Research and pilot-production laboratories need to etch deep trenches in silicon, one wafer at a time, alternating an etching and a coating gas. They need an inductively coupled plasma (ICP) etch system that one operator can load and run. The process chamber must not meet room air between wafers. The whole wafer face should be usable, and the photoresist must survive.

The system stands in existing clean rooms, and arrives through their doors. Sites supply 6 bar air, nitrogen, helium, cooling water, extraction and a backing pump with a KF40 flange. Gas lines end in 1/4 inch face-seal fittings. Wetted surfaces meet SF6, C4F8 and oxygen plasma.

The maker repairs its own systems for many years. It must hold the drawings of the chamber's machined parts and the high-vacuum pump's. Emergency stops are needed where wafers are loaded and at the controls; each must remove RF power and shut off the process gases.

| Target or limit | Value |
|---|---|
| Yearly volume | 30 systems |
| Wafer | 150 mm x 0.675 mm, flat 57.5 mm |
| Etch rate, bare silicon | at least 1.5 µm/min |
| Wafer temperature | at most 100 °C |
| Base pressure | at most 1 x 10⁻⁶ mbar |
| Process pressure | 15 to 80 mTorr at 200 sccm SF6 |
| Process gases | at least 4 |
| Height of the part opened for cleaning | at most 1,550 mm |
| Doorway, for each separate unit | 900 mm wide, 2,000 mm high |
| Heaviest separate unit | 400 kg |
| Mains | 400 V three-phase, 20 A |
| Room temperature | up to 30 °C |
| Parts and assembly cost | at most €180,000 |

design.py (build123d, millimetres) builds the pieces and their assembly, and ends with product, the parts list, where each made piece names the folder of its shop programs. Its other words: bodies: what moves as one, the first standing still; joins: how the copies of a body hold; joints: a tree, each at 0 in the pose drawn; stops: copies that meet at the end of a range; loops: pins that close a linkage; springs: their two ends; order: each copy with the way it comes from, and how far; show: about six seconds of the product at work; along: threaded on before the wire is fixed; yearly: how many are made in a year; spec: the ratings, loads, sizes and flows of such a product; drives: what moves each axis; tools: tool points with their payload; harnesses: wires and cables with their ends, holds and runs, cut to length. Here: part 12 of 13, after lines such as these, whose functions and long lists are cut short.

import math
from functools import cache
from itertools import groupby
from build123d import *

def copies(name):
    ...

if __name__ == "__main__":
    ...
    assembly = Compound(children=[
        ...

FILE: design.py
        *copies("Detector nut"),  # Detector nut
        *copies("Match motor plate"),  # Match motor plate
        *copies("Match board"),  # Match board
        *copies("Capacitor coupling"),  # Capacitor coupling
        *copies("Match motor"),  # Match motor
        *copies("Match motor shaft"),  # Match motor shaft
        *copies("Cap screw M6x16"),  # Cap screw M6x16
        *copies("O-ring seal 14.5x2.5"),  # O-ring seal 14.5x2.5
        *copies("ISO ring"),  # ISO ring
        *copies("Spool flange"),  # Spool flange
        *copies("Spool tube"),  # Spool tube
        *copies("Switch boss"),  # Switch boss
        *copies("Relief boss"),  # Relief boss
        *copies("Relief valve"),  # Relief valve
        *copies("Vacuum switch"),  # Vacuum switch
        *copies("Roughing branch"),  # Roughing branch
        *copies("Roughing valve"),  # Roughing valve
        *copies("Valve body"),  # Valve body
        *copies("O-ring seal 176.5x2"),  # O-ring seal 176.5x2
        *copies("O-ring seal 159.5x2"),  # O-ring seal 159.5x2
        *copies("Valve ring"),  # Valve ring
        *copies("Disc seal"),  # Disc seal
        *copies("Ring spring"),  # Ring spring
        *copies("Valve gland"),  # Valve gland
        *copies("Valve cover seal"),  # Valve cover seal
        *copies("Valve cover"),  # Valve cover
        *copies("Valve disc"),  # Valve disc
        *copies("Disc washer"),  # Disc washer
        *copies("Valve shaft"),  # Valve shaft
        *copies("Valve crank"),  # Valve crank
        *copies("Crank housing"),  # Crank housing
        *copies("Crank cover"),  # Crank cover
        *copies("Valve bearing"),  # Valve bearing
        *copies("Valve bearing inner"),  # Valve bearing inner
        *copies("Valve actuator"),  # Valve actuator
        *copies("Valve actuator rod"),  # Valve actuator rod
        *copies("O-ring seal 206x2.5"),  # O-ring seal 206x2.5
        *copies("O-ring seal 192x3"),  # O-ring seal 192x3
        *copies("Pump case"),  # Pump case
        *copies("Inlet screen"),  # Inlet screen
        *copies("Pump base"),  # Pump base
        *copies("Drag stator"),  # Drag stator
        *copies("Pump fitting"),  # Pump fitting
        *copies("Tube elbow"),  # Tube elbow
        *copies("Pump cover"),  # Pump cover
        *copies("Hermetic socket"),  # Hermetic socket
        *copies("Bearing feedthrough"),  # Bearing feedthrough
        *copies("Pump brace"),  # Pump brace
        *copies("Pump rotor"),  # Pump rotor
        *copies("Stator half"),  # Stator half
        *copies("Stator spacer"),  # Stator spacer
        *copies("Pump column"),  # Pump column
        *copies("Column cap"),  # Column cap
        *copies("Pump shaft"),  # Pump shaft
        *copies("Thrust disc"),  # Thrust disc
        *copies("Touchdown bearing"),  # Touchdown bearing
        *copies("Radial magnet bearing"),  # Radial magnet bearing
        *copies("Axial magnet bearing"),  # Axial magnet bearing
        *copies("Bearing spacer"),  # Bearing spacer
        *copies("Pump motor stator"),  # Pump motor stator
        *copies("Pump motor rotor"),  # Pump motor rotor
        *copies("Pump exhaust"),  # Pump exhaust
        *copies("Foreline flange"),  # Foreline flange
        *copies("Foreline pipe"),  # Foreline pipe
        *copies("Foreline valve"),  # Foreline valve
        *copies("Foreline tee"),  # Foreline tee
        *copies("Roughing pipe"),  # Roughing pipe
        *copies("KF16 ring"),  # KF16 ring
        *copies("KF16 clamp half"),  # KF16 clamp half
        *copies("KF16 wing nut"),  # KF16 wing nut
        *copies("KF25 ring"),  # KF25 ring
        *copies("KF25 clamp half"),  # KF25 clamp half
        *copies("KF25 wing nut"),  # KF25 wing nut
        *copies("KF40 ring"),  # KF40 ring
        *copies("KF40 clamp half"),  # KF40 clamp half
        *copies("KF40 wing nut"),  # KF40 wing nut
        *copies("Rack post"),  # Rack post
        *copies("Lock post"),  # Lock post
        *copies("Rack plinth"),  # Rack plinth
        *copies("Rack cap"),  # Rack cap
        *copies("Lock cap"),  # Lock cap
        *copies("Cap brow"),  # Cap brow
        *copies("Rack sill"),  # Rack sill
        *copies("Rack castor"),  # Rack castor
        *copies("Lock foot"),  # Lock foot
        *copies("Jack lug"),  # Jack lug
        *copies("Jack screw"),  # Jack screw
        *copies("Rack side"),  # Rack side
        *copies("Lock side"),  # Lock side
        *copies("Blank panel"),  # Blank panel
        *copies("Crate panel"),  # Crate panel
        *copies("Controller panel"),  # Controller panel
        *copies("Control panel"),  # Control panel
        *copies("Breaker panel"),  # Breaker panel
        *copies("Lower socket panel"),  # Lower socket panel
        *copies("Middle socket panel"),  # Middle socket panel
        *copies("Upper socket panel"),  # Upper socket panel
        *copies("Rack back"),  # Rack back
        *copies("Isolator panel"),  # Isolator panel
        *copies("Lock drawer panel"),  # Lock drawer panel
        *copies("Lock front"),  # Lock front
        *copies("Lock back"),  # Lock back
        *copies("Card front"),  # Card front
        *copies("Supply front"),  # Supply front
        *copies("Rack handle"),  # Rack handle
        *copies("Generator"),  # Generator
        *copies("Breaker row"),  # Breaker row
        *copies("Breaker toggles"),  # Breaker toggles
        *copies("Main breaker"),  # Main breaker
        *copies("Main breaker toggles"),  # Main breaker toggles
        *copies("Rack shelf"),  # Rack shelf
        *copies("Rack fan"),  # Rack fan
        *copies("Transformer"),  # Transformer
        *copies("Bias generator"),  # Bias generator
        *copies("Pump drive"),  # Pump drive
        *copies("Mounting rail"),  # Mounting rail
        *copies("Contactor"),  # Contactor
        *copies("Safety relay"),  # Safety relay
        *copies("Power supply"),  # Power supply
        *copies("Chuck supply"),  # Chuck supply
        *copies("Terminal row"),  # Terminal row
        *copies("Card cage"),  # Card cage
        *copies("Card guide"),  # Card guide
        *copies("Link card"),  # Link card
        *copies("Card socket"),  # Card socket
        *copies("Lacing bar"),  # Lacing bar
        *copies("Crate board"),  # Crate board
        *copies("Lock body"),  # Lock body
        *copies("Dock seal"),  # Dock seal
        *copies("Lock pump valve"),  # Lock pump valve
        *copies("Nitrogen valve"),  # Nitrogen valve
        *copies("Lock drawer"),  # Lock drawer
        *copies("Lock board"),  # Lock board
        *copies("Arm drive"),  # Arm drive
        *copies("Lock lid"),  # Lock lid
        *copies("Lock lid seal"),  # Lock lid seal
        *copies("Lid hinge foot"),  # Lid hinge foot
        *copies("Lid hinge leaf"),  # Lid hinge leaf
        *copies("Arm stage"),  # Arm stage
        *copies("Arm carriage"),  # Arm carriage
        *copies("Arm blade"),  # Arm blade
        *copies("Gas leg"),  # Gas leg
        *copies("Gas low rail"),  # Gas low rail
        *copies("Gas middle rail"),  # Gas middle rail
        *copies("Gas top rail"),  # Gas top rail
        *copies("Gas low tie"),  # Gas low tie
        *copies("Gas middle tie"),  # Gas middle tie
        *copies("Gas top tie"),  # Gas top tie
        *copies("Gas floor"),  # Gas floor
        *copies("Gas deck"),  # Gas deck
        *copies("Deck grommet"),  # Deck grommet
        *copies("Door switch"),  # Door switch
        *copies("Stick plate"),  # Stick plate
        *copies("Gas stick"),  # Gas stick
        *copies("Gas manifold"),  # Gas manifold
        *copies("Gas roof"),  # Gas roof
        *copies("Gas service wall"),  # Gas service wall
        *copies("Gas end wall"),  # Gas end wall
        *copies("Gas door"),  # Gas door
        *copies("Door hook"),  # Door hook
        *copies("Head end panel"),  # Head end panel
        *copies("Head back panel"),  # Head back panel
        *copies("Wide front"),  # Wide front
        *copies("Sequencer front"),  # Sequencer front
        *copies("Key front"),  # Key front
        *copies("Gas front screw"),  # Gas front screw
        *copies("Board spacer"),  # Board spacer
        *copies("Sequencer board"),  # Sequencer board
        *copies("Sequencer display"),  # Sequencer display
        *copies("Stand runner"),  # Stand runner
        *copies("Stand upright"),  # Stand upright
        *copies("Stand glide"),  # Stand glide
        *copies("Purge box"),  # Purge box
        *copies("Purge flowmeters"),  # Purge flowmeters
        *copies("Purge board"),  # Purge board
        *copies("Purge door"),  # Purge door
        *copies("Purge hinge pin"),  # Purge hinge pin
        *copies("Purge hinge eye"),  # Purge hinge eye
        *copies("Round socket"),  # Round socket
        *copies("Chuck socket"),  # Chuck socket
        *copies("Heater socket"),  # Heater socket
        *copies("Coax gland"),  # Coax gland
        *copies("Power socket"),  # Power socket
        *copies("Bearing socket"),  # Bearing socket
        *copies("RF jack"),  # RF jack
        *copies("RF plug"),  # RF plug
        *copies("Coaxial jack"),  # Coaxial jack
        *copies("Data socket"),  # Data socket
        *copies("Gas bulkhead"),  # Gas bulkhead
        *copies("Gas inlet"),  # Gas inlet
        *copies("Spare line plug"),  # Spare line plug
        *copies("Gas line nut"),  # Gas line nut
        *copies("Push button"),  # Push button
        *copies("Valve lamp"),  # Valve lamp
        *copies("Fault lamp"),  # Fault lamp
        *copies("Purge lamp"),  # Purge lamp
        *copies("Heater controller"),  # Heater controller
        *copies("Panel meter"),  # Panel meter
        *copies("Supply meter"),  # Supply meter
        *copies("Gauge display"),  # Gauge display
        *copies("Pump display"),  # Pump display
        *copies("Pressure controller"),  # Pressure controller
        *copies("Outlet strip"),  # Outlet strip
        *copies("Duct stub"),  # Duct stub
        *copies("Extract switch"),  # Extract switch
        *copies("Mains gland"),  # Mains gland
        *copies("Bulkhead nut"),  # Bulkhead nut
        *copies("Socket nut"),  # Socket nut
        *copies("Gland nut"),  # Gland nut
        *copies("Key switch"),  # Key switch
        *copies("Key"),  # Key
        *copies("Key ring"),  # Key ring
        *copies("Spare key"),  # Spare key
        *copies("Stop key"),  # Stop key
        *copies("Lid clamp"),  # Lid clamp
        *copies("Lid clamp arm"),  # Lid clamp arm
        *copies("Stop switch"),  # Stop switch
        *copies("Stop button"),  # Stop button
        *copies("Isolator"),  # Isolator
        *copies("Isolator knob"),  # Isolator knob
        *copies("Isolator block"),  # Isolator block
        *copies("Purge door lock"),  # Purge door lock
        *copies("Purge door cam"),  # Purge door cam
        *copies("Escutcheon"),  # Escutcheon
    ])

product = {
    "name": "ICP plasma etch system",
    "yearly": 30,
